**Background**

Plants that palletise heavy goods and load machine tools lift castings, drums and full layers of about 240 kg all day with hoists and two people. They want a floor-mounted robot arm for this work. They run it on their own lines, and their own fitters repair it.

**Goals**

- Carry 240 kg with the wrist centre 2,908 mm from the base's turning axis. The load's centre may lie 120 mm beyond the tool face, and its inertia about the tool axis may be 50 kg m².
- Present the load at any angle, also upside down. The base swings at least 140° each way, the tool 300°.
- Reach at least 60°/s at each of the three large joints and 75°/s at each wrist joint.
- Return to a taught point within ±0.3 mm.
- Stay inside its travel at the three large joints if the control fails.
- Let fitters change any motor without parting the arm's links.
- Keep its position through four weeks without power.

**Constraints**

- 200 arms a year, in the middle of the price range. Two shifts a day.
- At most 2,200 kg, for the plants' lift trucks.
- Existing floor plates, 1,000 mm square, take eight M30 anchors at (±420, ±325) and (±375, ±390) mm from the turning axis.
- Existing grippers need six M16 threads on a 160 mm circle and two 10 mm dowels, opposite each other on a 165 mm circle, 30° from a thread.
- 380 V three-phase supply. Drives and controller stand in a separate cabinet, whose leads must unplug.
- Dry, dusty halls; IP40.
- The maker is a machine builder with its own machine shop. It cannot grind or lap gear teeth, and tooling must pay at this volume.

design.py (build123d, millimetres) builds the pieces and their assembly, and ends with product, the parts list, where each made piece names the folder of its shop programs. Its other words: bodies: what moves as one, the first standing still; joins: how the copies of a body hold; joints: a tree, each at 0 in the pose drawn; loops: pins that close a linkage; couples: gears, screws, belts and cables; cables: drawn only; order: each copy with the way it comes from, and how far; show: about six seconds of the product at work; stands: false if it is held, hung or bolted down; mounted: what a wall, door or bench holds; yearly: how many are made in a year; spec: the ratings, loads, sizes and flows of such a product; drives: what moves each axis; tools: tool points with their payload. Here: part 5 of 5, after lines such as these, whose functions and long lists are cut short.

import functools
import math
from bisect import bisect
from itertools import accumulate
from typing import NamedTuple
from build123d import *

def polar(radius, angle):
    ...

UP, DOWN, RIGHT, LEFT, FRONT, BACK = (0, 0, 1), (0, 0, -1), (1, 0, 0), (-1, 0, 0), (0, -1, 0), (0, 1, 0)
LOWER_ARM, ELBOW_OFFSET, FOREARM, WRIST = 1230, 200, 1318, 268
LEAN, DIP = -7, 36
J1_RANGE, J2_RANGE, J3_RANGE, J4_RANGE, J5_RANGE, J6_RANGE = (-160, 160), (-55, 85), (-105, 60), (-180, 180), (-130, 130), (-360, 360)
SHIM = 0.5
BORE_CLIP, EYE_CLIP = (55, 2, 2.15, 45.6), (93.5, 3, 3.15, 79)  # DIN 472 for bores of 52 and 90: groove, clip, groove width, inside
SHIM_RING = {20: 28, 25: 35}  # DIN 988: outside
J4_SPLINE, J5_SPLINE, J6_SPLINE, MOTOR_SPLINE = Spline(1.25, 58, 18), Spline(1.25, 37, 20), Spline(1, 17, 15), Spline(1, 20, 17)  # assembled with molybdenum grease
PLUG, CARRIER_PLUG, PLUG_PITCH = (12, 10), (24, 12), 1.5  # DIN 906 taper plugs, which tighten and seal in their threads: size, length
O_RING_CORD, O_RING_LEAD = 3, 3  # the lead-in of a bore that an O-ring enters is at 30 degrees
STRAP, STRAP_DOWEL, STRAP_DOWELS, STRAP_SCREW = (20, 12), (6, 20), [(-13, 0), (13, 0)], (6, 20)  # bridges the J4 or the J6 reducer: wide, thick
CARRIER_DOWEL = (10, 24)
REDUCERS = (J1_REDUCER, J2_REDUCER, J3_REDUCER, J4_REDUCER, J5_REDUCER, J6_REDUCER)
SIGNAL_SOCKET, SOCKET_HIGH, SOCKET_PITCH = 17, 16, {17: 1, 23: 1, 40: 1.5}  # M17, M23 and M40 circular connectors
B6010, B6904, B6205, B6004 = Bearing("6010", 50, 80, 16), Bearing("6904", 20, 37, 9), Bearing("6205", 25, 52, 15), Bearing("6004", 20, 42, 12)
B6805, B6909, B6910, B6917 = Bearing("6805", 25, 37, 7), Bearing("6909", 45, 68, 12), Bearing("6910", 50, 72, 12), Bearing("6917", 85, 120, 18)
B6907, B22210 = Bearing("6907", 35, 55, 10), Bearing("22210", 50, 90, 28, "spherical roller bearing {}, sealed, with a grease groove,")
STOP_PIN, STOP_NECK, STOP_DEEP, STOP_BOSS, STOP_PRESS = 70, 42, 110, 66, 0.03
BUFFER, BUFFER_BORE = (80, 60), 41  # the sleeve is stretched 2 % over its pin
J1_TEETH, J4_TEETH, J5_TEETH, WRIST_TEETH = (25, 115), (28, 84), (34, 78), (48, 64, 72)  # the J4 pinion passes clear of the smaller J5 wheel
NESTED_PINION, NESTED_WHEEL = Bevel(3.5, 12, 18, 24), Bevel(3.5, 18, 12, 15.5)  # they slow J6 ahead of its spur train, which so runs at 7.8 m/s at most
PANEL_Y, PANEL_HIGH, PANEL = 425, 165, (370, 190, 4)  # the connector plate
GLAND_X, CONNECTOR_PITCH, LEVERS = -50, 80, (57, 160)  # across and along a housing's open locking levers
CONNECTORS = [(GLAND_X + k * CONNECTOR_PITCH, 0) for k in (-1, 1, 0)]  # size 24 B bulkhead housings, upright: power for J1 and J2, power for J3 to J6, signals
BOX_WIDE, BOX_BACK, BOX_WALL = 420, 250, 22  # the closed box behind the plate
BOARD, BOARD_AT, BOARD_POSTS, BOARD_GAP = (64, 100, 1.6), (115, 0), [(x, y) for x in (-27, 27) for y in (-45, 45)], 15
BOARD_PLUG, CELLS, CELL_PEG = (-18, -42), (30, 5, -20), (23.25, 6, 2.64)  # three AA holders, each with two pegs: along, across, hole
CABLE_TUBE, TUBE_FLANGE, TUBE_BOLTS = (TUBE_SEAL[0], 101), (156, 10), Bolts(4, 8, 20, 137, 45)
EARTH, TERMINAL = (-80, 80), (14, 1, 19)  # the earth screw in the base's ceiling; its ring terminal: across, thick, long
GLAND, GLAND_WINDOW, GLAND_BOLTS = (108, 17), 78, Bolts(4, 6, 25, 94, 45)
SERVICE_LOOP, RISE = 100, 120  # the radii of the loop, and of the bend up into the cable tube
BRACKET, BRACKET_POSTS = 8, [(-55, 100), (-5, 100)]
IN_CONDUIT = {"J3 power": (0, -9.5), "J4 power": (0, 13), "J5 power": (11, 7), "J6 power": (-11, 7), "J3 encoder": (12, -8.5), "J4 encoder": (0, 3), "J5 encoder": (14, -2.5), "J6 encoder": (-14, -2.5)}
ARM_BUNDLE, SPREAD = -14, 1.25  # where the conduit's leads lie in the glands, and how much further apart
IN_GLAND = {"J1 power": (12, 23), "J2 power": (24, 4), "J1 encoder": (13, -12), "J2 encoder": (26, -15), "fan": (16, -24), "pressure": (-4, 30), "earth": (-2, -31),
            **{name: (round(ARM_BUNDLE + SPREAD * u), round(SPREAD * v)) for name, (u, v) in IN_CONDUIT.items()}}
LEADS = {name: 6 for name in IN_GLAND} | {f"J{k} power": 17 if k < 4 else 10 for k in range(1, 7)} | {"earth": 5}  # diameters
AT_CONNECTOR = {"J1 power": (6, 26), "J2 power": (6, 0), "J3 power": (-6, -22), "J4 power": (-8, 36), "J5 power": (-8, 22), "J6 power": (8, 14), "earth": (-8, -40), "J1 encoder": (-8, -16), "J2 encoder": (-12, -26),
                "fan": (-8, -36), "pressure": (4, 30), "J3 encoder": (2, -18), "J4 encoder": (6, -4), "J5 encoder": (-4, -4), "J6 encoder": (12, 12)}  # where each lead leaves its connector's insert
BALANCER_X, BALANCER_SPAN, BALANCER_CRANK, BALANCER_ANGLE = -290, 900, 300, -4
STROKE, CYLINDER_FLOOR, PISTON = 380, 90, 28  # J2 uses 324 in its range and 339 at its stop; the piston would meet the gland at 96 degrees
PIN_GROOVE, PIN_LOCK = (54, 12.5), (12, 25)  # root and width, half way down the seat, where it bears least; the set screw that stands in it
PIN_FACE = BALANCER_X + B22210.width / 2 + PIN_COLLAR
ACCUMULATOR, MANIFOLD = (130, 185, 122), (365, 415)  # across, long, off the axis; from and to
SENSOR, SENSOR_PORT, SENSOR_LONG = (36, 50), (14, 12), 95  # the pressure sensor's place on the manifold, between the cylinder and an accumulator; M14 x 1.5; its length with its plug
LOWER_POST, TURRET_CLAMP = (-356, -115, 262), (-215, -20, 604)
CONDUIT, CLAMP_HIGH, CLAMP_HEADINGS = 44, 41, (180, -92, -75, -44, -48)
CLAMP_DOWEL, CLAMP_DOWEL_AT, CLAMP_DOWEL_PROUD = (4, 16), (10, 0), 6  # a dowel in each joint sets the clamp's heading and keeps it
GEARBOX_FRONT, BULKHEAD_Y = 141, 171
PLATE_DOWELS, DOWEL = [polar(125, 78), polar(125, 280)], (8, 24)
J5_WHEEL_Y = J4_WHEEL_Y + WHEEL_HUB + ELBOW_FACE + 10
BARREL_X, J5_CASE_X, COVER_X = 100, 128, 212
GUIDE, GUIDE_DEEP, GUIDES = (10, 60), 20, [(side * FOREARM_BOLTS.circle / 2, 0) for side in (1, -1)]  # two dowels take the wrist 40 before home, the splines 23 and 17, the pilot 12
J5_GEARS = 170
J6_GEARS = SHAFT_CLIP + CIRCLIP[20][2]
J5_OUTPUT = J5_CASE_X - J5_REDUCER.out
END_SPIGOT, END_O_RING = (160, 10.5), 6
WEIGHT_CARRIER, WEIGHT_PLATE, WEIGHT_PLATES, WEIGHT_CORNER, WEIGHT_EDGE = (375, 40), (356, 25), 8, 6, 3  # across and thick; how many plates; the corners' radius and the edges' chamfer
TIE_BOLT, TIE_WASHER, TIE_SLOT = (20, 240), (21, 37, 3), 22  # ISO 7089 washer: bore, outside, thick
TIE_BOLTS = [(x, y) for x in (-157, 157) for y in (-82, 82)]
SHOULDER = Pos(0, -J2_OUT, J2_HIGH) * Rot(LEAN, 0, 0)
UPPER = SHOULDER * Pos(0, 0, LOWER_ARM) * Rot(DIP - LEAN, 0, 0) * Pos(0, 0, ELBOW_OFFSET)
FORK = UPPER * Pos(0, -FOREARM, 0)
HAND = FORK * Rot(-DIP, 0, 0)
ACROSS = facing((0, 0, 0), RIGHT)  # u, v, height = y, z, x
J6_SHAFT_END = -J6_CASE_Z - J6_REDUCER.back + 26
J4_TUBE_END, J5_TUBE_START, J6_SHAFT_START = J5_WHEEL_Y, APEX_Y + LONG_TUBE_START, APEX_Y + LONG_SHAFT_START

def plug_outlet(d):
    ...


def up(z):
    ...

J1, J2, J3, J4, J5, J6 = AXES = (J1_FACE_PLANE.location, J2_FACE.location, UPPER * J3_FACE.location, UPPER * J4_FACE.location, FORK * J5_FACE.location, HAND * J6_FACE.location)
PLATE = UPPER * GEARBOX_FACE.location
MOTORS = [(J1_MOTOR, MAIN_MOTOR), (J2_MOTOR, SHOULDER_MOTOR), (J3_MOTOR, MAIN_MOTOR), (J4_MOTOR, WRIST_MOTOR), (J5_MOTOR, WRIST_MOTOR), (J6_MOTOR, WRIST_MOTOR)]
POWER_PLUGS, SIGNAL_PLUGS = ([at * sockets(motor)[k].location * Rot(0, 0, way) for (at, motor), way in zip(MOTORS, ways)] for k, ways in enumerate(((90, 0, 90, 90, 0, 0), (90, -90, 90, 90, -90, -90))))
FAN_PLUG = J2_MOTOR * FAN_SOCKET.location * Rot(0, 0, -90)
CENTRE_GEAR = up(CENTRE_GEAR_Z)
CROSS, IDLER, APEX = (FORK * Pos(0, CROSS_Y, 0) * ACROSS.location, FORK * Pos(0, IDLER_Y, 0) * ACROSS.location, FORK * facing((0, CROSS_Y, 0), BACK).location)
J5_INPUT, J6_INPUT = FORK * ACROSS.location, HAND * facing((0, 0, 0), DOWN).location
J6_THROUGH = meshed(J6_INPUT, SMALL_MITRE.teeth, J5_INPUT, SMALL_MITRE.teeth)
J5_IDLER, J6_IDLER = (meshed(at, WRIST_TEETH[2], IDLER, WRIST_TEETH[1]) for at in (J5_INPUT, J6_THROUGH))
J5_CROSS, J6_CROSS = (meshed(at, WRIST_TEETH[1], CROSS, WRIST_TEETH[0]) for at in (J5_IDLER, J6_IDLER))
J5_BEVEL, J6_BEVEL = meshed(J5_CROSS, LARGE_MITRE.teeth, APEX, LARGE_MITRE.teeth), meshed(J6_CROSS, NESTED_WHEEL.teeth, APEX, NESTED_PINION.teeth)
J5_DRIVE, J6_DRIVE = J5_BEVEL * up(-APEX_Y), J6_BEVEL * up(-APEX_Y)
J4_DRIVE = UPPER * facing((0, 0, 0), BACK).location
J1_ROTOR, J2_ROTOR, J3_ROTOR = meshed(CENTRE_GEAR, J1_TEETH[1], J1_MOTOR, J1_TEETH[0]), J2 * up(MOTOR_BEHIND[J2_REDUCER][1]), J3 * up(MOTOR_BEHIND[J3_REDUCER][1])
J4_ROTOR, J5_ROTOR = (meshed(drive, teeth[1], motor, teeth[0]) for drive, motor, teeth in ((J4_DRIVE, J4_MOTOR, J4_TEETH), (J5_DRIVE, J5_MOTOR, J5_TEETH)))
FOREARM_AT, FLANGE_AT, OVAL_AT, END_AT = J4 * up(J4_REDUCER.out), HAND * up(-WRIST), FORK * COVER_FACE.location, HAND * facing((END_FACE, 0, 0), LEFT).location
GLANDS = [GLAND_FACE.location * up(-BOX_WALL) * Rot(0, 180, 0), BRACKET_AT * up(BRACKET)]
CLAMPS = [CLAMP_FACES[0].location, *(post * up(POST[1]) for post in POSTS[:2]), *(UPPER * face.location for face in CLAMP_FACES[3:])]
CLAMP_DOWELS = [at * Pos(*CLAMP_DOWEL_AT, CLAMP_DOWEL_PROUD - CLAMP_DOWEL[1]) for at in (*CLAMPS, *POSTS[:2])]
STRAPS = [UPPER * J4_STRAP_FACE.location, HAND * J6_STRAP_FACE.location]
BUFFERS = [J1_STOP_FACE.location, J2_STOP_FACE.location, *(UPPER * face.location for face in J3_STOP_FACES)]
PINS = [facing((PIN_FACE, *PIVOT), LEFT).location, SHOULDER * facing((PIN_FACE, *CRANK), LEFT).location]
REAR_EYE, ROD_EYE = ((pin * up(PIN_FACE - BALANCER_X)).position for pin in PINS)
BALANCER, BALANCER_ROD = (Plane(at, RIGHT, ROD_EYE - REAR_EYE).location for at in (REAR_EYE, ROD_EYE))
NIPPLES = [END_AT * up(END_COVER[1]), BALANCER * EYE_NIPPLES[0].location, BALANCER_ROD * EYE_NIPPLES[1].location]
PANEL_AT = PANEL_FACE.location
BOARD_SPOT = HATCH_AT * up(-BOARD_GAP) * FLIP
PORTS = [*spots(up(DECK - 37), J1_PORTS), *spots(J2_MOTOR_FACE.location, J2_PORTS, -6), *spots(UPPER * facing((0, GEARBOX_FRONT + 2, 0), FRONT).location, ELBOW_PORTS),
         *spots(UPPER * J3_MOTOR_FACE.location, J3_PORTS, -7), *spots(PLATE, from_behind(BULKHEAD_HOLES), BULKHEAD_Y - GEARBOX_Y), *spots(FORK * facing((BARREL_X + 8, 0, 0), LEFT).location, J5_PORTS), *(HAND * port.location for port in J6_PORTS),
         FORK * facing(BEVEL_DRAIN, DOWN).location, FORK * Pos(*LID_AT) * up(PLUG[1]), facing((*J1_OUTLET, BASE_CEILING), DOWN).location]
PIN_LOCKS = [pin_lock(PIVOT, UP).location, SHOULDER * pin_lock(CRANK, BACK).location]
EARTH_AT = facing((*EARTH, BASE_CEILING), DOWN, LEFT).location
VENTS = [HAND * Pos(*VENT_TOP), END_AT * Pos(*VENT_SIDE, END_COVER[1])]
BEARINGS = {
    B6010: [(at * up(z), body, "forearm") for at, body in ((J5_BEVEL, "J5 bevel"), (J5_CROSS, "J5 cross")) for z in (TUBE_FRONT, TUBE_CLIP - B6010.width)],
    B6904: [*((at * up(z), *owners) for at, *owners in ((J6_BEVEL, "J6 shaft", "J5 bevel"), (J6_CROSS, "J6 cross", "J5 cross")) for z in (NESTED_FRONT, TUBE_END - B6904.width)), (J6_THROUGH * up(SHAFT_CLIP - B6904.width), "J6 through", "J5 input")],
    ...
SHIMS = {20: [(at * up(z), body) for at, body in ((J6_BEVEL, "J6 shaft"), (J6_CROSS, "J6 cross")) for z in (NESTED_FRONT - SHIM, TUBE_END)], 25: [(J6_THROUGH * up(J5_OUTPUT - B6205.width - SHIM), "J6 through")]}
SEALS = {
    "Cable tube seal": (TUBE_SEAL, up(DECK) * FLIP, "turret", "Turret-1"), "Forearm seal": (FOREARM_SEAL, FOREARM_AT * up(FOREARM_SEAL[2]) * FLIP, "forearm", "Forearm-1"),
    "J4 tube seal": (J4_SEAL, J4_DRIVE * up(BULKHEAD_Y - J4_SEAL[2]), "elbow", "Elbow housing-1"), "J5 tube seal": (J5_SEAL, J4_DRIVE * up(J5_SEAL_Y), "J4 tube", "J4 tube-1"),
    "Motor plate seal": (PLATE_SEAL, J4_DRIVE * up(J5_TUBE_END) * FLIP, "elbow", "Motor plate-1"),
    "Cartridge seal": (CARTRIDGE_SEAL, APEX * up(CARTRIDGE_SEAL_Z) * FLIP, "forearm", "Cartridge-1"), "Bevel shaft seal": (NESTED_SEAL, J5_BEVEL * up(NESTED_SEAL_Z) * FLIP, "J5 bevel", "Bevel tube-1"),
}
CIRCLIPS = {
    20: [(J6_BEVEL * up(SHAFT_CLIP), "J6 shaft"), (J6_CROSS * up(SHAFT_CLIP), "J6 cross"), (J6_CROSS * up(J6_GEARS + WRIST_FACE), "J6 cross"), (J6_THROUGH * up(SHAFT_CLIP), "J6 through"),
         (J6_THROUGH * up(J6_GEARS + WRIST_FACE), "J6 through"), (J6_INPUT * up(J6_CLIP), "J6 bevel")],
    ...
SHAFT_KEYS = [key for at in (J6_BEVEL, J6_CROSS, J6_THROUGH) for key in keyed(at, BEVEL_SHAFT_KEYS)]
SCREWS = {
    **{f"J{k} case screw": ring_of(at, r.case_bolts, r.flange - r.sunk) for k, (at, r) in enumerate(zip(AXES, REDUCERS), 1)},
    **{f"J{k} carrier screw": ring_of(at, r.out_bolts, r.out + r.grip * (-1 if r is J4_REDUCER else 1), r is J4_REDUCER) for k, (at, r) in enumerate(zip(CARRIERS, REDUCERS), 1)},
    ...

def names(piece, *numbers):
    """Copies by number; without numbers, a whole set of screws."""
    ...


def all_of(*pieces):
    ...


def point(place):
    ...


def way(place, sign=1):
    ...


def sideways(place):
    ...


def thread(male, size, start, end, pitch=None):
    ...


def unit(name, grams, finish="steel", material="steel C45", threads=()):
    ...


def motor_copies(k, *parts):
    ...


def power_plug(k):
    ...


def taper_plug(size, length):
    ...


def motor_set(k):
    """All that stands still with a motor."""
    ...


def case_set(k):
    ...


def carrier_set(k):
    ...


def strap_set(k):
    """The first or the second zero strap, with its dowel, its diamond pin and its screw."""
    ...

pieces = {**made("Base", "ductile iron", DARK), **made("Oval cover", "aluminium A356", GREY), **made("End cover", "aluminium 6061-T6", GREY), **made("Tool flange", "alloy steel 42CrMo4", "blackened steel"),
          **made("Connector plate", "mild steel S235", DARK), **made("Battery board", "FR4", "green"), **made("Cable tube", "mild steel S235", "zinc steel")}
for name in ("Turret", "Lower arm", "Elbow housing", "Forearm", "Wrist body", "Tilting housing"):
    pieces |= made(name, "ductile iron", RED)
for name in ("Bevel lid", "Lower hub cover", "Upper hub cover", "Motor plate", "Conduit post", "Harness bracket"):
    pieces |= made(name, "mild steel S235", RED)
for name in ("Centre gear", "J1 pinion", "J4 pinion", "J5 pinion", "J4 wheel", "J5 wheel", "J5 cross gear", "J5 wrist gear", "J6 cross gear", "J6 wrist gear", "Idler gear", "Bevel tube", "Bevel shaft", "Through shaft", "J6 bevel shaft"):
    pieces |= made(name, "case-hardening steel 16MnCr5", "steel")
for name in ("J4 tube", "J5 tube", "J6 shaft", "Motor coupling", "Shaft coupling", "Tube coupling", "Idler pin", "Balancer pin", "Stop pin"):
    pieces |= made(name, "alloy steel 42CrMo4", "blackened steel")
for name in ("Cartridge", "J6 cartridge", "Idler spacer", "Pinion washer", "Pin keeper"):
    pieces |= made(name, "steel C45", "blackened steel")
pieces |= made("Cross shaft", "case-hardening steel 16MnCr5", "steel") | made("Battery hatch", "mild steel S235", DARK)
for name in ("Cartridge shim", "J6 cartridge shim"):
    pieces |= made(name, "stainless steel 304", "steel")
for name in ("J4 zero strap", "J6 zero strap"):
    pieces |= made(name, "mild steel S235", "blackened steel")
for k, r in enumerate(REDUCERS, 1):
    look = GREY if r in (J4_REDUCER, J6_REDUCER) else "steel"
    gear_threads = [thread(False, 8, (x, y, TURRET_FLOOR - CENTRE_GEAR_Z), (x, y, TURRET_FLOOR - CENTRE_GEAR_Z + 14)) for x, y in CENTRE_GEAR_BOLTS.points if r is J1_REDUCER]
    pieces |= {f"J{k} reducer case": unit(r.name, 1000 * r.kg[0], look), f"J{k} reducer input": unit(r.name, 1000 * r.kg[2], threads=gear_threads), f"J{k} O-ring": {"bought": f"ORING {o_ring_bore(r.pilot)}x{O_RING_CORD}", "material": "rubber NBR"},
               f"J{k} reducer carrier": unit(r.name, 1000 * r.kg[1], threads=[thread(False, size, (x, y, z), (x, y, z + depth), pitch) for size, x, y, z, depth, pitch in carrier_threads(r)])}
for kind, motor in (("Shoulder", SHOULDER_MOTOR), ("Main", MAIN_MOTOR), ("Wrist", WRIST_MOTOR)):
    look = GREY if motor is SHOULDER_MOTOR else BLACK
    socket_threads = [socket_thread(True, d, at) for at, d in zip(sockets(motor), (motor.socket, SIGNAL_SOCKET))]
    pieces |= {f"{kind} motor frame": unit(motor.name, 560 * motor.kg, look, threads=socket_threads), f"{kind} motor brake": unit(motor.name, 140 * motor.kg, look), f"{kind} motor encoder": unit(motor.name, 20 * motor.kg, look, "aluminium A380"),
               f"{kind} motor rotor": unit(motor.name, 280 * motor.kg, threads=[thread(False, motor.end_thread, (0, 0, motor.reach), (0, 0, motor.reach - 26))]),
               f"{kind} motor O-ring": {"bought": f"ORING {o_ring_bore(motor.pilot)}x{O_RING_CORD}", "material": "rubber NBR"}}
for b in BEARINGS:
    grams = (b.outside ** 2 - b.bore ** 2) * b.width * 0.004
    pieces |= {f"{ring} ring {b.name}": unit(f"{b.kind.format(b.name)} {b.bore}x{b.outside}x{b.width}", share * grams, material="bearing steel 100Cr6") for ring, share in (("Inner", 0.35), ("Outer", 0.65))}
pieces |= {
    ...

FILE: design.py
    **{f"Shim {d}": unit(f"DIN 988 shim ring {d}x{outside}x{SHIM}", d / 14, material="spring steel") for d, outside in SHIM_RING.items()},
    "Eye circlip": unit(f"DIN 472 circlip {B22210.outside}x{EYE_CLIP[1]}", 33, "blackened steel", "spring steel"),
    "Harness gland": unit("split multi-cable gland with rubber grommets and strain relief, IP54", 140, "#2a2c2e plastic", "PA6-GF30"), "Tube bush": unit("snap-in end bush for 4 inch steel conduit, 90 Shore A", 65, "#2a2c2e plastic", "TPU"),
    **{name: {"bought": f"ORING {bore - 5}x{O_RING_CORD}", "material": "rubber NBR"} for name, bore in (("End cover O-ring", END_SPIGOT[0]), ("Cable tube O-ring", CABLE_TUBE[0]))},
    "Idler circlip": unit(f"DIN 472 circlip {B6205.outside}x{BORE_CLIP[1]}", 8, "blackened steel", "spring steel"), "Pin lock": {"bought": f"ISO4026 M{PIN_LOCK[0]}x{PIN_LOCK[1]}"},
    "Earth terminal": unit("DIN 46234 ring terminal 8-6, for the protective earth", 3, "zinc steel", "copper"),
    "Stop buffer": unit(f"polyurethane bush {BUFFER_BORE} x {BUFFER[0]} x {BUFFER[1]}, 95 Shore A", 265, "#c9a98a plastic", "TPU"),
    "Conduit clamp": unit("hinged conduit clamp NW 36, for an M10 screw and an anti-rotation pin", 170, "#2a2c2e paint", "aluminium A380"),
    **{name: {"bought": f"ISO2338 {d}x{length}"} for name, (d, length) in (("Dowel", DOWEL), ("Guide dowel", GUIDE), ("Clamp dowel", CLAMP_DOWEL), ("Strap dowel", STRAP_DOWEL))},
    **{name: unit(f"diamond locating pin {d}x{length}, hardened, m6 shank, head ground to order", d * d * length / 220) for name, (d, length) in (("Carrier dowel", CARRIER_DOWEL), ("Strap diamond pin", STRAP_DOWEL), ("Plate diamond pin", DOWEL))},
    "Base connector": unit("heavy-duty bulkhead connector size 24 B with two locking levers, modular inserts 690 V 70 A, with brake and earth contacts", 520, "#8a8f94 paint", "aluminium A380"),
    "Signal connector": unit("heavy-duty bulkhead connector size 24 B with two locking levers, 64 signal contacts 250 V 10 A", 400, "#8a8f94 paint", "aluminium A380"),
    "Board spacer": unit(f"hexagon spacer M3 x {BOARD_GAP}", 2, "brass", "brass C360", [thread(False, 3, (0, 0, 0), (0, 0, BOARD_GAP))]),
    "Grease plug": taper_plug(*PLUG), "Cover plug": taper_plug(*PLUG), "Carrier plug": taper_plug(*CARRIER_PLUG),
    "Vent union": unit("push-in union M10, 8 mm hose", 14, "chrome", "brass C360", [thread(True, 10, (0, 0, 0), (0, 0, -8))]), "Grease nipple": unit("grease nipple M10", 10, "zinc steel", threads=[thread(True, 10, (0, 0, 0), (0, 0, -8))]),
    "Weight carrier": unit("carrier plate of a stacked steel test weight, 43 kg", 42900, threads=[thread(False, TIE_BOLT[0], (x, y, 0), (x, y, WEIGHT_CARRIER[1])) for x, y in TIE_BOLTS]),
    "Weight plate": unit("slotted steel test weight, 24.3 kg", 24250), "Tie washer": {"bought": f"ISO7089 M{TIE_BOLT[0]}"},
}
for name in ("Weight carrier", "Weight plate", "Tie bolt", "Tie washer"):  # the test weight, 240 kg, which is no part of the robot. It clears the wrist body as far as 117 degrees of J5
    pieces[name] |= {"finish": "#e4e6e8 paint" if "Weight" in name else "zinc steel", "prop": True}

STACKED, TIE_WASHERS = names("Weight plate", *range(1, WEIGHT_PLATES + 1)), names("Tie washer", *range(1, len(TIE_BOLTS) + 1))
bodies = {
    "base": [*carrier_set(1), *all_of("Base", "Cable tube", "Cable tube O-ring", "Cable tube screw", "Earth terminal", "Earth screw")],
    "turret": [*case_set(1), *case_set(2), *motor_set(1), *motor_set(2), *all_of("Turret", "Balancer pin", "Pin lock", "Pin keeper", "Conduit clamp", "Fan plug", "Harness bracket", "Bracket screw", "Turret gland screw"),
               "Keeper screw-1", "Stop pin-2", "Stop buffer-2", "Harness gland-2", *names("Conduit post", 3, 4), "Clamp screw-1", "Clamp dowel-1", *names("Grease plug", *range(1, 9))],
    "lower arm": [*carrier_set(2), *carrier_set(3), *all_of("Lower arm", "Lower hub cover", "Upper hub cover", "Lower cover screw", "Upper cover screw"), "Balancer pin-2", "Pin lock-2", "Pin keeper-2", "Keeper screw-2",
                  *names("Conduit post", 1, 2), *names("Conduit clamp", 2, 3), *names("Post screw"), *names("Clamp dowel", 2, 3, 6, 7), *names("Carrier plug", 1, 2)],
    "elbow": [*case_set(3), *case_set(4), *(c for k in (3, 4, 5, 6) for c in motor_set(k)), *all_of("Elbow housing", "Motor plate", "Motor plate screw", "Dowel", "Plate diamond pin"), *names("Stop pin", 3, 4), *names("Stop buffer", 3, 4),
              *names("Conduit clamp", 4, 5), *names("Clamp screw", 2, 3), *names("Clamp dowel", 4, 5), *strap_set(1), *names("Grease plug", *range(9, 19))],
    "forearm": [*carrier_set(4), *case_set(5), *all_of("Forearm", "Forearm screw", "Wrist body", "Oval cover", "Oval cover screw", "Bevel lid", "Lid screw", "Idler pin", "Idler spacer", "Rear cartridge screw", "Cross cartridge screw"),
                *names("Cartridge", 1, 2), *names("Cartridge shim", 1, 2), *names("Guide dowel", 1, 2), *names("Cover plug", 1, 2), *names("Grease plug", 19, 20, 23, 24)],
    "hand": [*carrier_set(5), *case_set(6), *all_of("Tilting housing", "End cover", "End cover O-ring", "End cover screw", "J6 cartridge", "J6 cartridge shim", "J6 cartridge screw", "Grease nipple"), *strap_set(2), *names("Vent union", 1, 2), *names("Grease plug", 21, 22)],
    "flange": [*carrier_set(6), *all_of("Tool flange", "Weight carrier", "Weight screw", "Tie bolt"), *STACKED, *TIE_WASHERS],
    "balancer": ["Balancer cylinder-1", "Pressure sensor-1", *names("Accumulator", 1, 2), "Eye circlip-1", "Grease nipple-2"], "balancer rod": ["Balancer rod-1", "Eye circlip-2", "Grease nipple-3"],
    "J1 input": all_of("J1 reducer input", "Centre gear", "Centre gear screw"), "J1 rotor": [*motor_copies(1, "rotor"), *all_of("J1 pinion", "Pinion washer", "J1 end bolt")],
    "J2 rotor": [*motor_copies(2, "rotor"), *all_of("J2 reducer input", "J2 end bolt")], "J3 rotor": [*motor_copies(3, "rotor"), *all_of("J3 reducer input", "J3 end bolt")],
    "J4 tube": all_of("J4 reducer input", "J4 tube", "J4 wheel", "Tube key"), "J4 rotor": [*motor_copies(4, "rotor"), "J4 pinion-1"],
    "J5 input": all_of("J5 reducer input", "J5 wrist gear"), "J5 idler": ["Idler gear-1", "Idler circlip-1"], "J5 cross": ["Bevel tube-2", "J5 cross gear-1", "Tube key-4"], "J5 bevel": ["Bevel tube-1", "Tube coupling-1", "Tube key-3"],
    "J5 tube": [*all_of("J5 tube", "J5 wheel"), "Tube key-2"], "J5 rotor": [*motor_copies(5, "rotor"), *all_of("J5 pinion", "J5 end bolt"), "Pinion washer-2"],
    "J6 input": ["J6 reducer input-1"], "J6 bevel": ["J6 bevel shaft-1"], "J6 through": ["Through shaft-1", "Shaft key-3"], "J6 wheel": ["J6 wrist gear-1"], "J6 idler": ["Idler gear-2", "Idler circlip-2"],
    "J6 cross": ["Cross shaft-1", "J6 cross gear-1", "Shaft key-2"], "J6 shaft": [*motor_copies(6, "rotor"), *all_of("Motor coupling", "J6 shaft", "Shaft coupling", "Bevel shaft", "Shaft key")],
}
for b, places in BEARINGS.items():
    for k, (_, inner, outer) in enumerate(places, 1):
        bodies[inner].append(f"Inner ring {b.name}-{k}")
        bodies[outer].append(f"Outer ring {b.name}-{k}")
for kind, sizes in (("Circlip", CIRCLIPS), ("Shim", SHIMS)):
    for d, places in sizes.items():
        for k, (_, owner) in enumerate(places, 1):
            bodies[owner].append(f"{kind} {d}-{k}")
for name, (_, _, owner, _) in SEALS.items():
    bodies[owner].append(f"{name}-1")

# The one ring of each bearing that is pressed, with its seat; the shaft of each circlip; the hubs that are shrunk on
TIGHT_RINGS = {B6010: [("Inner", f"Bevel tube-{k}") for k in (1, 1, 2, 2)], B6904: [("Inner", f"{name} shaft-1") for name in ("Bevel", "Bevel", "Cross", "Cross", "Through")],
               B6205: [("Inner", "Through shaft-1"), ("Outer", "Idler gear-1"), ("Outer", "Idler gear-2")], B6004: [("Inner", "J6 bevel shaft-1")] * 2, B6805: [("Inner", "J6 shaft-1")], B6909: [("Inner", "J5 tube-1")],
               B6910: [("Inner", "J5 tube-1")], B6917: [("Inner", "J4 tube-1")], B6907: [("Inner", "J4 pinion-1")], B22210: [("Outer", "Balancer cylinder-1"), ("Outer", "Balancer rod-1")]}
CLIP_SHAFTS = {20: ["Bevel shaft-1", "Cross shaft-1", "Cross shaft-1", "Through shaft-1", "Through shaft-1", "J6 bevel shaft-1"], 25: ["Idler pin-1"], 50: ["Bevel tube-1", "Bevel tube-2", "Bevel tube-2", "J5 reducer input-1", "J5 tube-1"], 85: ["J4 tube-1"]}
HUBS = {"J4 wheel-1": "J4 tube-1", "J5 wheel-1": "J5 tube-1", "Tube coupling-1": "Bevel tube-1", "J5 cross gear-1": "Bevel tube-2", "J5 wrist gear-1": "J5 reducer input-1", "Shaft coupling-1": "Bevel shaft-1", "J6 cross gear-1": "Cross shaft-1"}
joins = [*([f"{ring} ring {b.name}-{k}", seat, "press"] for b, seats in TIGHT_RINGS.items() for k, (ring, seat) in enumerate(seats, 1)), *([hub, seat, "press"] for hub, seat in HUBS.items()),
         *([f"Circlip {d}-{k}", shaft, "snap"] for d, shafts in CLIP_SHAFTS.items() for k, shaft in enumerate(shafts, 1)), *([f"Idler circlip-{k}", f"Idler gear-{k}", "snap"] for k in (1, 2)),
         ["Eye circlip-1", "Balancer cylinder-1", "snap"], ["Eye circlip-2", "Balancer rod-1", "snap"], ["Balancer pin-1", "Turret-1", "press"], ["Balancer pin-2", "Lower arm-1", "press"], ["Idler pin-1", "Wrist body-1", "press"],
         *([f"{name}-1", seat, "press"] for name, (*_, seat) in SEALS.items()), *([bush, "Cable tube-1", "snap"] for bush in names("Tube bush", 1, 2)),
         *(join for k, casting in enumerate(("Base-1", "Turret-1", "Elbow housing-1", "Elbow housing-1"), 1) for join in ([f"Stop pin-{k}", casting, "press"], [f"Stop buffer-{k}", f"Stop pin-{k}", "press"])),
         *([f"Carrier dowel-{k}", f"J{k} reducer carrier-1", "press"] for k in range(1, 7)), *([f"Guide dowel-{k}", "Wrist body-1", "press"] for k in (1, 2)),
         *([f"Clamp dowel-{k}", seat, "press"] for k, seat in enumerate(("Turret-1", "Conduit post-1", "Conduit post-2", "Elbow housing-1", "Elbow housing-1", "Lower arm-1", "Lower arm-1"), 1)),
         *([pin, seat, "press"] for k, seat in enumerate(("Elbow housing-1", "Tilting housing-1"), 1) for pin in strap_set(k)[1:3]),
         *([pin, "Elbow housing-1", "press"] for pin in all_of("Dowel", "Plate diamond pin"))]


def hinge(name, on, moves, place, sign=1, limits=None, now=0):
    return {"name": name, "type": "hinge", "on": on, "moves": moves, "at": point(place), "axis": way(place, sign), **({"range": [v - now for v in limits]} if limits else {})}


def wrist_axis(k, *how):
    """The wrist's drives pass through each other's joints, so while one of its axes runs, the servos hold all the others still."""
    return hinge(f"J{k}", *how) | {"after": {f"J{n}": 0 for n in range(1, 7) if n != k}}


def shaft(name, on, place):
    return hinge(name, on, name, place)


def geared(follows, drive, ratio, follower, driver, **more):
    return {"follows": follows, "drive": drive, "ratio": ratio, "between": [follower, driver], **more}


def reduced(follows, k, sign=1, less=0):
    """less: 1 where the input's turns are counted from the carrier."""
    return geared(follows, f"J{k}", sign * (REDUCERS[k - 1].ratio - less), f"J{k} reducer input-1", f"J{k} reducer carrier-1", unit=True)


joints = [
    hinge("J1", "base", "turret", J1, -1, J1_RANGE), hinge("J2", "turret", "lower arm", SHOULDER * ACROSS.location, 1, J2_RANGE, LEAN),
    hinge("J3", "lower arm", "elbow", SHOULDER * up(LOWER_ARM) * ACROSS.location, 1, J3_RANGE, DIP - LEAN), wrist_axis(4, "elbow", "forearm", J4, 1, J4_RANGE),
    wrist_axis(5, "forearm", "hand", J5_INPUT, 1, J5_RANGE, 90 - DIP), wrist_axis(6, "hand", "flange", J6, 1, J6_RANGE),
    hinge("balancer pivot", "turret", "balancer", PINS[0] * up(PIN_FACE - BALANCER_X)),
    {"name": "balancer stroke", "type": "slide", "on": "balancer", "moves": "balancer rod", "at": point(BALANCER * up(CYLINDER_FLOOR + PISTON + STROKE + 12)), "axis": way(BALANCER)},
    shaft("J1 input", "turret", J1), shaft("J1 rotor", "turret", J1_ROTOR), shaft("J2 rotor", "turret", J2_ROTOR), shaft("J3 rotor", "elbow", J3_ROTOR),
    shaft("J4 tube", "elbow", J4_DRIVE * up(BULKHEAD_Y)), shaft("J4 rotor", "elbow", J4_ROTOR),
    shaft("J5 input", "forearm", J5_INPUT * up(J5_CASE_X)), shaft("J5 idler", "forearm", J5_IDLER * up(J5_GEARS)), shaft("J5 cross", "forearm", J5_CROSS * up(100)), shaft("J5 bevel", "forearm", J5_BEVEL * up(100)),
    shaft("J5 tube", "elbow", J5_DRIVE * up(J5_WHEEL_Y)), shaft("J5 rotor", "elbow", J5_ROTOR),
    shaft("J6 input", "flange", J6 * up(-30)), shaft("J6 bevel", "hand", J6_INPUT * up(100)), shaft("J6 through", "hand", J6_THROUGH * up(J5_OUTPUT)), shaft("J6 wheel", "forearm", J6_THROUGH * up(J6_GEARS)), shaft("J6 idler", "forearm", J6_IDLER * up(J6_GEARS)),
    shaft("J6 cross", "forearm", J6_CROSS * up(100)), shaft("J6 shaft", "forearm", J6_BEVEL * up(100)),
]
WHEEL_TO_IDLER, IDLER_TO_CROSS = -WRIST_TEETH[2] / WRIST_TEETH[1], -WRIST_TEETH[1] / WRIST_TEETH[0]
couples = [
    reduced("J1 input", 1), geared("J1 rotor", "J1 input", -J1_TEETH[1] / J1_TEETH[0], "J1 pinion-1", "Centre gear-1"), reduced("J2 rotor", 2, -1), reduced("J3 rotor", 3),
    reduced("J4 tube", 4, -1), geared("J4 rotor", "J4 tube", J4_TEETH[1] / J4_TEETH[0], "J4 pinion-1", "J4 wheel-1"),
    reduced("J5 input", 5), geared("J5 idler", "J5 input", WHEEL_TO_IDLER, "Idler gear-1", "J5 wrist gear-1"), geared("J5 cross", "J5 idler", IDLER_TO_CROSS, "J5 cross gear-1", "Idler gear-1"),
    geared("J5 bevel", "J5 cross", -1, "Bevel tube-1", "Bevel tube-2"), geared("J5 rotor", "J5 tube", J5_TEETH[1] / J5_TEETH[0], "J5 pinion-1", "J5 wheel-1"),
    reduced("J6 input", 6, less=1), geared("J6 through", "J6 bevel", -1, "Through shaft-1", "J6 bevel shaft-1"), geared("J6 idler", "J6 wheel", WHEEL_TO_IDLER, "Idler gear-2", "J6 wrist gear-1"),
    geared("J6 cross", "J6 idler", IDLER_TO_CROSS, "J6 cross gear-1", "Idler gear-2"), geared("J6 shaft", "J6 cross", -NESTED_WHEEL.teeth / NESTED_PINION.teeth, "Bevel shaft-1", "Cross shaft-1"),
]
# The balancer's rod eye, and the three hubs at which a wrist drive passes a joint and takes up that joint's turn as well.
HUB_TEETH = [J5_DRIVE * Pos(J5_SPLINE.module * J5_SPLINE.teeth / 2, 0, J5_TUBE_START + J5_SPLINE.length / 2), SHAFT_KEYS[2] * Pos(3, 0, 0), J6_INPUT * Pos(J6_SPLINE.module * J6_SPLINE.teeth / 2, 0, J6_SHAFT_END - J6_SPLINE.length / 2)]
loops = [{"between": ["balancer rod", "lower arm"], "at": list(ROD_EYE), "axis": list(RIGHT)},
         *({"between": pair, "at": point(tooth), "axis": way(tooth)} for pair, tooth in zip((["J5 bevel", "J5 tube"], ["J6 through", "J6 wheel"], ["J6 input", "J6 bevel"]), HUB_TEETH))]
# Rated and peak torque at the joint: the lesser of the reducer's rating and motor torque x ratio x 0.8.
# J2 is helped by the balancer, 45 kN at 200 bar and up to 13 kN m, which leaves its drive about 6.5 kN m under full payload.
# At top speed J2 turns its motor at 2,590 rpm (2.1 N m/A, back-EMF 329 V) and J3 at 2,870 rpm (1.8 N m/A, 312 V), under the 382 V that the link gives, so both
# keep their rated torque there. The motors' kW are continuous; a move at top speed lasts under 2 s, and lies within their threefold overload.
# J6 is geared 92:1, by its nested bevel pair, its spur train and its reducer. At top speed its motor makes 1,860 rpm, and runs up the spur gears in 0.3 s with 4.6 N m.
drives = [{"joint": f"J{k}", "by": motor_copies(k, "frame", "rotor"), "rated": rated, "peak": peak, "speed": speed, "brake": True, **({"with": f"J{k - 1}"} if k > 4 else {})}
          for k, (rated, peak, speed) in enumerate([(4900, 12250, 71.3), (9000, 22500, 76.6), (7000, 17500, 93), (1260, 3500, 141.2), (1200, 3000, 86.8), (1000, 2500, 120.9)], 1)]


def put(what, place, travel=300, sign=1, **more):
    """A step of assembly: what comes in along the place's z."""
    return {"put": what if isinstance(what, list) else [what], "from": way(place, sign), "travel": travel, **more}


def first(what):
    return {"put": what if isinstance(what, list) else [what]}


def screw_in(name, *numbers):
    size, length, places = SCREWS[name]
    return put(names(name, *numbers), places[numbers[0] - 1 if numbers else 0], length + 10)


def key_in(name, place, out=0):
    return {"put": [name], "path": [[12 * v for v in sideways(place)], *([[out * v for v in way(place)]] if out else [])]}


def bearing_in(b, k, sign=1, travel=300):
    return put([f"Inner ring {b.name}-{k}", f"Outer ring {b.name}-{k}"], BEARINGS[b][k - 1][0], travel, sign)


def clip_on(d, k):
    return put(f"Circlip {d}-{k}", CIRCLIPS[d][k - 1][0], 120)


def group(name, *steps):
    return {"group": name, "steps": list(steps)}


def shim_on(d, k):
    return put(f"Shim {d}-{k}", SHIMS[d][k - 1][0], 220)


def seal_in(name, travel=60, sign=1):
    return put(f"{name}-1", SEALS[name][1], travel, sign)


def reducer_group(k, *more):
    return group(f"J{k} reducer", first(all_of(*(f"J{k} reducer {part}" for part in ("case", "carrier", "input")))), put(f"J{k} O-ring-1", AXES[k - 1], 200, -1), put(f"Carrier dowel-{k}", AXES[k - 1], 30), *more)


def motor_steps(k, washer=0):
    at = MOTORS[k - 1][0]
    gear = [put(f"J{k} pinion-1", at, 150), put(f"Pinion washer-{washer}", at, 30), screw_in(f"J{k} end bolt")] if washer else []
    return [group(f"J{k} motor", first(motor_copies(k) + motor_copies(k, "rotor")), put(motor_copies(k, "O-ring"), at, 120), *gear), put(f"@J{k} motor", at, 500, -1), screw_in(f"J{k} motor screw")]


def plugs_on(k):
    return [put(power_plug(k), POWER_PLUGS[k - 1], 30), put(f"Encoder plug-{k}", SIGNAL_PLUGS[k - 1], 30)]


def cartridge_group(k, tube, shaft_at):
    """A cartridge with its hollow and its solid bevel shaft. The one toward the forearm has seals."""
    sealed = lambda name: [seal_in(name)] if k == 1 else []
    return [group(f"bevel shaft {k}", first("Bevel shaft-1" if k == 1 else "Cross shaft-1"), shim_on(20, 2 * k - 1), bearing_in(B6904, 2 * k - 1)),
            group(f"bevel tube {k}", first(f"Bevel tube-{k}"), bearing_in(B6010, 2 * k - 1), *sealed("Bevel shaft seal"), put(f"@bevel shaft {k}", tube, 300, -1), bearing_in(B6904, 2 * k), shim_on(20, 2 * k), clip_on(20, k)),
            group(f"cartridge {k}", first(f"Cartridge-{k}"), *sealed("Cartridge seal"), put(f"@bevel tube {k}", tube, 300, -1), bearing_in(B6010, 2 * k), clip_on(50, k), key_in(f"Tube key-{2 + k}", tube), key_in(f"Shaft key-{k}", shaft_at))]


def buffer_on(k):
    return [put(f"Stop pin-{k}", BUFFERS[k - 1], STOP_DEEP + 20), put(f"Stop buffer-{k}", BUFFERS[k - 1], BUFFER[1] + 20)]


def dowelled(piece, copy, pin):
    """A conduit clamp or a post, onto its dowel."""
    return [put(f"Clamp dowel-{pin}", CLAMP_DOWELS[pin - 1], 20), put(f"Conduit {piece}-{copy}", CLAMP_DOWELS[pin - 1], 30)]


def strap_on(k):
    strap, *dowels, _ = strap_set(k)
    return [put(dowels, STRAPS[k - 1], 20), put(strap, STRAPS[k - 1], 20), screw_in("Strap screw", k)]


# Motor plate, oval cover, bevel lid, cartridges and their shims go on with liquid gasket, and the reducers' carriers with a bead of it round their screws. Each bearing is pressed by its tight ring.
# The wrist goes on before the J5 and J6 motors, so that both long shafts can be turned from behind until their splines enter.
order = [
    first("Base-1"), *buffer_on(1), put("Grease plug-25", PORTS[24], 20),
    reducer_group(1, put("Centre gear-1", CENTRE_GEAR, 60), screw_in("Centre gear screw")),
    group("turret", first("Turret-1"), put("@J1 reducer", J1), screw_in("J1 case screw"), seal_in("Cable tube seal", 40, -1), *(put(f"Grease plug-{k}", PORTS[k - 1], 30) for k in range(1, 9))),
    put("@turret", Pos(), 400), screw_in("J1 carrier screw"), group("cable tube", first("Cable tube-1"), put("Cable tube O-ring-1", Pos(), 340), put("Tube bush-1", J1, 30)), put("@cable tube", J1, 700), screw_in("Cable tube screw"),
    put("Tube bush-2", Pos(), 30), put("Earth terminal-1", EARTH_AT, 20), screw_in("Earth screw"), *dowelled("clamp", 1, 1), screw_in("Clamp screw", 1), *motor_steps(1, 1),
    put(names("Conduit post", 3, 4), Pos(), 50), put("Harness bracket-1", Pos(), 40), screw_in("Bracket screw"), put("Harness gland-2", Pos(), 40), screw_in("Turret gland screw"),
    reducer_group(2), put("@J2 reducer", J2, 400), screw_in("J2 case screw"), *buffer_on(2), put("Balancer pin-1", PINS[0], 100), put("Pin lock-1", PIN_LOCKS[0], 50),
    group("lower arm", first("Lower arm-1"), put("Balancer pin-2", PINS[1], 100), put("Pin lock-2", PIN_LOCKS[1], 50)), put("@lower arm", J2, 400), screw_in("J2 carrier screw"),
    *motor_steps(2), screw_in("J2 end bolt"), put("Carrier plug-1", J2, 200), put("Lower hub cover-1", J2, 60), screw_in("Lower cover screw"),
    group("balancer", first(["Balancer cylinder-1", "Balancer rod-1"]), put("Pressure sensor-1", BALANCER, 20, -1), put(names("Accumulator", 1, 2), BALANCER, 20, -1),
          *(step for k in (1, 2) for step in (bearing_in(B22210, k, travel=60), put(f"Eye circlip-{k}", J2, 30), put(f"Grease nipple-{k + 1}", NIPPLES[k], 20)))),
    put("@balancer", J2, 200), put(names("Pin keeper", 1, 2), J2, 40), screw_in("Keeper screw"),
    reducer_group(3),
    group("forearm", first("Forearm-1"), seal_in("Forearm seal", 40)), reducer_group(4, put("@forearm", J4, 100), screw_in("J4 carrier screw")),
    group("J4 tube", first("J4 tube-1"), seal_in("J5 tube seal")),
    group("J6 shaft", first("J6 shaft-1"), bearing_in(B6805, 1, -1)),
    group("long shafts", first("J5 tube-1"), put("@J6 shaft", J6_DRIVE, 1100, -1)),
    group("motor plate", first("Motor plate-1"), seal_in("Motor plate seal")), group("J4 pinion", first("J4 pinion-1"), bearing_in(B6907, 1, travel=30)),
    group("elbow", first("Elbow housing-1"), *(put(f"Grease plug-{k}", PORTS[k - 1], 18) for k in range(9, 19)), put("@J3 reducer", J3), screw_in("J3 case screw"), *buffer_on(3), *buffer_on(4),
          seal_in("J4 tube seal", 200), put("@J4 tube", J4, 700), bearing_in(B6917, 1), key_in("Tube key-1", J4_DRIVE, 120), put("J4 wheel-1", PLATE), clip_on(85, 1),
          put("@J4 reducer", J4, 300), screw_in("J4 case screw"), put("@long shafts", J4, 1200), bearing_in(B6910, 1), key_in("Tube key-2", J5_DRIVE, 120), put("J5 wheel-1", PLATE), clip_on(50, 5), bearing_in(B6909, 1),
          put("@J4 pinion", PLATE), put("Motor coupling-1", PLATE), put(all_of("Dowel", "Plate diamond pin"), PLATE, 40), put("@motor plate", PLATE, 100), screw_in("Motor plate screw"),
          *dowelled("clamp", 4, 4), *dowelled("clamp", 5, 5), screw_in("Clamp screw", 2, 3), *strap_on(1)),
    put("@elbow", J3, 500, -1), screw_in("J3 carrier screw"), *motor_steps(3), screw_in("J3 end bolt"), put("Carrier plug-2", J3, 200), put("Upper hub cover-1", J3, 60), screw_in("Upper cover screw"),
    *dowelled("post", 1, 6), *dowelled("post", 2, 7), *dowelled("clamp", 2, 2), *dowelled("clamp", 3, 3), screw_in("Post screw"),
    *cartridge_group(1, J5_BEVEL, J6_BEVEL), *cartridge_group(2, J5_CROSS, J6_CROSS), reducer_group(5), reducer_group(6),
    group("through shaft", first("Through shaft-1"), shim_on(25, 1)),
    group("tilting housing", first("Tilting housing-1"), put("@through shaft", J5, 400), bearing_in(B6205, 1), *(put(f"Grease plug-{k}", PORTS[k - 1], 20) for k in (21, 22))),
    group("J6 bevel shaft", first("J6 bevel shaft-1"), bearing_in(B6004, 1)),
    group("J6 cartridge", first("J6 cartridge-1"), put("@J6 bevel shaft", J6, 250, -1), bearing_in(B6004, 2), clip_on(20, 6)),
    *(group(f"idler {k}", first(f"Idler gear-{k}"), bearing_in(B6205, k + 1), put(f"Idler circlip-{k}", IDLER, 30)) for k in (1, 2)),

    group("wrist", first("Wrist body-1"), put(names("Grease plug", 19, 20), J5, 20), put("Grease plug-23", PORTS[22], 20), put("Idler pin-1", CROSS, 120), put(names("Guide dowel", 1, 2), APEX, 40),
          put("Cartridge shim-1", APEX, 60), put("@cartridge 1", APEX), screw_in("Rear cartridge screw"), put("Cartridge shim-2", CROSS, 100), put("@cartridge 2", CROSS), screw_in("Cross cartridge screw"),
          put("@J5 reducer", J5), screw_in("J5 case screw"), put("@tilting housing", J5), screw_in("J5 carrier screw"), bearing_in(B6904, 5), clip_on(20, 4),
          put("J5 wrist gear-1", CROSS), clip_on(50, 4), put("J5 cross gear-1", CROSS), clip_on(50, 3), put("@idler 1", CROSS), put("Idler spacer-1", CROSS), key_in("Shaft key-3", J6_THROUGH, 60),
          put("J6 wrist gear-1", CROSS), clip_on(20, 5), put("J6 cross gear-1", CROSS), clip_on(20, 3), put("@idler 2", CROSS), clip_on(25, 1),
          put("Oval cover-1", CROSS, 60), screw_in("Oval cover screw"), put(names("Cover plug", 1, 2), CROSS, 30), put("Bevel lid-1", FORK, 40), screw_in("Lid screw"), put("Grease plug-24", FORK, 20),
          put("J6 cartridge shim-1", J6, 100), put("@J6 cartridge", J6), screw_in("J6 cartridge screw"), put("@J6 reducer", J6), screw_in("J6 case screw"), put("Tool flange-1", J6, 60), screw_in("J6 carrier screw"), *strap_on(2),
          group("end cover", first("End cover-1"), put("End cover O-ring-1", END_AT, 30, -1), put(["Vent union-2", "Grease nipple-1"], END_AT, 30)), put("@end cover", END_AT, 60), screw_in("End cover screw"), put("Vent union-1", HAND, 30),
          put("Shaft coupling-1", APEX), put("Tube coupling-1", APEX)),
    put("@wrist", J4, 400), screw_in("Forearm screw", 1, 2, 3, 9, 10), screw_in("Forearm screw", 4, 5, 6, 7, 8), *motor_steps(6), *motor_steps(5, 2), *motor_steps(4),
    group("connector plate", first("Connector plate-1"), put([*names("Base connector", 1, 2), "Signal connector-1"], PANEL_AT, 50), screw_in("Connector screw")),
    put("@connector plate", PANEL_AT, 100), screw_in("Connector plate screw"), put("Harness gland-1", GLANDS[0], 40), screw_in("Base gland screw"),
    group("battery hatch", first("Battery hatch-1"), put(names("Board spacer", 1, 2, 3, 4), BOARD_SPOT, 30), screw_in("Spacer screw"), put("Battery board-1", BOARD_SPOT, 30), screw_in("Board screw")),
    put("@battery hatch", PANEL_AT, 100), screw_in("Hatch screw"), *(step for k in range(1, 7) for step in plugs_on(k)), put("Fan plug-1", FAN_PLUG, 30),
    put("Weight carrier-1", J6, 60), screw_in("Weight screw"), *(put(name, J6, 60) for name in STACKED), put(TIE_WASHERS, J6, 20), screw_in("Tie bolt"),
]


def cable(d, *stations, finish="black rubber"):
    return {"d": d, "finish": finish, "through": [[owner, [round(v, 1) for v in spot], [round(v, 3) for v in Vector(heading).normalized()]] for owner, spot, heading in stations]}


def station(owner, frame, spot, heading):
    return owner, (frame * Pos(*spot)).position, (frame * Pos(*heading)).position - frame.position


def on_turret(*stations):
    return [("turret", *s) for s in stations]


def on_elbow(*stations):
    return [station("elbow", UPPER, *s) for s in stations]


def in_clamp(owner, k, x=0, y=0, z=0):
    return station(owner, CLAMPS[k - 1], (x, y, CLAMP_HIGH + z), RIGHT)


def into_plug(name):
    if name == "fan":
        return station("turret", FAN_PLUG, plug_outlet(SIGNAL_SOCKET), LEFT)
    k = int(name[1])
    plug, socket = (POWER_PLUGS[k - 1], MOTORS[k - 1][1].socket) if "power" in name else (SIGNAL_PLUGS[k - 1], SIGNAL_SOCKET)
    return station("turret" if k < 3 else "elbow", plug, plug_outlet(socket), LEFT)


def out_of_box(name):
    """From a connector's back through the base's gland."""
    (u, v), connector = IN_GLAND[name], 0 if name in ("J1 power", "J2 power") else 1 if "power" in name or name == "earth" else 2
    x, y = CONNECTORS[connector]
    return [station("base", PANEL_AT, (x + AT_CONNECTOR[name][0], y + AT_CONNECTOR[name][1], PANEL[2] - 14), DOWN), *(station("base", GLANDS[0], (u, v, z), UP) for z in (-BOX_WALL, GLAND[1] + 2))]


def from_base(name):
    """On from the box round the service loop, up the cable tube and through the turret's gland."""
    u, v = IN_GLAND[name]
    path = [((GLAND_X - 2 * SERVICE_LOOP) / 2, (BOX_BACK - GLAND[1] - RISE) / 2, 224), (-2 * SERVICE_LOOP, -RISE, 270), (-SERVICE_LOOP, -RISE - SERVICE_LOOP, 0), (0, -RISE, 90)]  # x, y, heading
    loop = [("base", Vector(x, y, PANEL_HIGH - v) + Vector(*polar(u, heading - 90)), polar(1, heading)) for x, y, heading in path]
    return [*out_of_box(name), *loop, ("base", (u, v, PANEL_HIGH + RISE), UP), *(station("turret", GLANDS[1], (u, v, z), UP) for z in (-BRACKET, GLAND[1] + 2))]


def turret_lead(name, *stations):
    return cable(LEADS[name], *from_base(name), *on_turret(*stations), into_plug(name))


def arm_lead(name, *stations):
    """One lead from the base to a motor on the elbow, without a splice."""
    (u, v), bend, top, (x, y, z) = IN_CONDUIT[name], 56, GLANDS[1].position.Z + GLAND[1] + 2, TURRET_CLAMP
    arch = on_turret(((ARM_BUNDLE - bend, SPREAD * v, top + bend + SPREAD * u), LEFT), ((ARM_BUNDLE - 2 * bend - u, y / 4 + v, top), DOWN), ((ARM_BUNDLE - 2 * bend - u, 3 * y / 4 + v, z + CLAMP_HIGH + bend + 10), DOWN))
    spot = Vector(u, v).rotate(Axis.Z, -45)
    return [cable(LEADS[name], *from_base(name), *arch, in_clamp("turret", 1, -18, -v, u)), cable(LEADS[name], in_clamp("elbow", 5, 18, spot.X, spot.Y), *on_elbow(*stations), into_plug(name))]


# Supplies. The cabinet, which is left out, takes 380 V 3~, 18 kVA, and feeds the three connectors on the base. All leads are robot cable for 90 C and 360 degrees of twist a metre; J1 asks 119.
#   Motors, from six servo drives on a 540 V link; each current is that of the joint's rated and peak torque. By the first power connector (70 A) and M40 plugs (75 A): J1 20 A (50 peak) and
#     J2 26 A (66 peak), each in 4 x 6 mm2. By the second, and through the conduit: J3 26 A (66 peak) in 4 x 6 mm2, which bears 26 A there, with an M40 plug;
#     J4 to J6 7 A (21 peak) in 4 x 1.5 mm2, with M23 plugs (30 A). The fourth core of each is its earth.
#   Brakes, 24 V, 1 A each and 3 A at J2, from the drives' brake outputs: a pair in each power lead. The J2 fan, 24 V, 1 A, has its own lead and plug, from the signal connector.
#   The balancer's pressure sensor, 24 V, 4 to 20 mA, has its own lead and plug too, from the signal connector.
#   Encoders, 5 V, 0.15 A each, and the windings' thermistors, to the drives' feedback inputs: the six encoder leads, by the signal connector.
#   Encoder back-up, 3.6 V, 0.6 mA, from the battery board: the battery lead to the signal connector, then a pair in each encoder lead.
#   Protective earth: the power connectors' earth contacts, then 6 mm2 to its own screw in the base.
#   The stop buttons on cabinet and pendant open two contactors ahead of the drives and drop the brakes.
cables = [
    turret_lead("J1 power", ((12, 85, 839), BACK), ((14, 170, 810), (0.05, 1, -0.4))),
    turret_lead("J1 encoder", ((10, 70, 872), BACK), ((20, 175, 858), (0.15, 1, -0.1))),
    turret_lead("J2 power", ((44, -40, 880), (0.4, -0.8, 0.6)), ((120, -150, 925), (0.9, -0.7, 0.15))),
    turret_lead("J2 encoder", ((70, -50, 822), (1, -0.7, 0)), ((280, -150, 820), (1, -0.5, 0.2))),
    turret_lead("fan", ((62, -62, 836), (1, -0.7, 0.1)), ((380, -140, 826), (1, -0.45, 0.15))),
    # The pressure sensor's lead passes over the turret's tail, and joins the balancer near its pivot, where it moves least
    cable(LEADS["pressure"], *from_base("pressure"), *on_turret(((-20, 95, 842), (-0.3, 1, 0.15)), ((-105, 400, 940), (-0.3, 1, 0.25)), ((-185, 480, 980), LEFT)),
          *(station("balancer", BALANCER, (*SENSOR, z), UP) for z in (170, MANIFOLD[0] - SENSOR_LONG))),
    *arm_lead("J3 power", ((150, 128, -140), (-0.1, 0.4, -1)), ((112, 140, -270), (-0.3, -0.2, -1))), *arm_lead("J3 encoder", ((170, 112, -130), (0, 0.1, -1)), ((158, 112, -285), (0, -0.15, -1))),
    *arm_lead("J4 power", ((196, 190, -116), (0.35, 1, -0.15)), ((280, 385, -106), (0.3, 1, 0.55))), *arm_lead("J4 encoder", ((202, 192, -130), (0.35, 1, -0.15)), ((284, 420, -120), (0.2, 1, 0.5))),
    *arm_lead("J5 power", ((125, 180, -140), (-1, 0.6, -0.5)), ((-66, 270, -210), (-0.8, 0.8, -0.1))), *arm_lead("J5 encoder", ((120, 190, -150), (-1, 0.6, -0.5)), ((-20, 290, -192), (-0.4, 1, -0.1)), ((-56, 450, -197), (-0.2, 1, 0))),
    *arm_lead("J6 power", ((140, 200, -132), (-0.8, 0.8, -0.3)), ((28, 300, -184), (-0.4, 1, 0))), *arm_lead("J6 encoder", ((156, 205, -140), (-0.6, 0.8, -0.2)), ((76, 330, -154), (-0.1, 1, -0.05)), ((70, 455, -156), (-0.15, 1, 0))),
    # The battery lead is long enough for the hatch to come out 200
    cable(4, station("base", BOARD_SPOT, (*BOARD_PLUG, BOARD[2] + 7), UP), *(station("base", PANEL_AT, *s) for s in (((130, 50, -90), RIGHT), ((165, 0, -100), FRONT), ((110, -66, -70), LEFT), ((0, -66, -50), LEFT))),
          station("base", PANEL_AT, (CONNECTORS[2][0], CONNECTORS[2][1] - 47, PANEL[2] - 14), UP)),
    cable(LEADS["earth"], *out_of_box("earth"), ("base", (-62, 180, 240), (-0.3, -0.5, 1)), ("base", (-78, 150, 305), (-0.1, -0.6, 1)), station("base", EARTH_AT, (0, TERMINAL[2], 2.85), FRONT), finish="yellow plastic"),
    cable(CONDUIT - 2, in_clamp("turret", 1, -18), in_clamp("turret", 1, 45), ("turret", (-400, -160, 632), (-0.05, -1, 0)), ("turret", (-405, -300, 655), (-0.05, -1, 0.35)), station("lower arm", SHOULDER, (-440, -95, -100), (-0.18, -0.25, 1)), in_clamp("lower arm", 2),
          station("lower arm", SHOULDER, (-515, -150, 800), (-0.05, -0.08, 1)), in_clamp("lower arm", 3), *on_elbow(((-409, 55, 60), (0.96, 0.02, 0.45)), ((-57, -210, 208), (0.9, -0.09, 0.42)), ((96, -177, 213), (0.88, 0.47, -0.4))), in_clamp("elbow", 4), in_clamp("elbow", 5, 18)),
    # The vent hose, from the top of the tilting housing to its end cover. It keeps dirt out, and is pulled from the cover's union to let air and old grease out when the wrist is greased
    cable(8, station("hand", VENTS[0], (0, 0, 16), UP), station("hand", HAND, (-72, 0, 165), LEFT), station("hand", HAND, (-148, 0, 95), (0.16, 0, -1)), station("hand", VENTS[1], (0, 0, 16), DOWN)),
]


product = {
    "name": "Six-axis industrial robot, 240 kg, 2,908 mm", "yearly": 200,
    "pieces": pieces, "bodies": bodies, "joins": joins, "joints": joints, "couples": couples, "loops": loops, "drives": drives, "cables": cables, "order": order,
    "tools": [{"on": "Tool flange-1", "at": point(FLANGE_AT), "payload_kg": 240}],
    "stands": False, "mounted": ["Base-1"],
    "show": [{"move": {f"J{k}": angle for k, angle in enumerate(pose, 1)}, "seconds": seconds}
             for pose, seconds in (((-50, 40, -22, 0, -18, 0), 1.3), ((80, 5, -45, 0, 40, 60), 1.8), ((-85, 25, -55, 90, -15, -30), 2.3), ((0, 0, 0, 0, 0, 0), 1.4))],
    "spec": {"grams": 1988000, "volts": 380, "ip": 40, "loads": [{"on": "Tool flange-1", "newtons": 2354}], "mates": [["Tool flange-1", "PCD 160"]]},
}
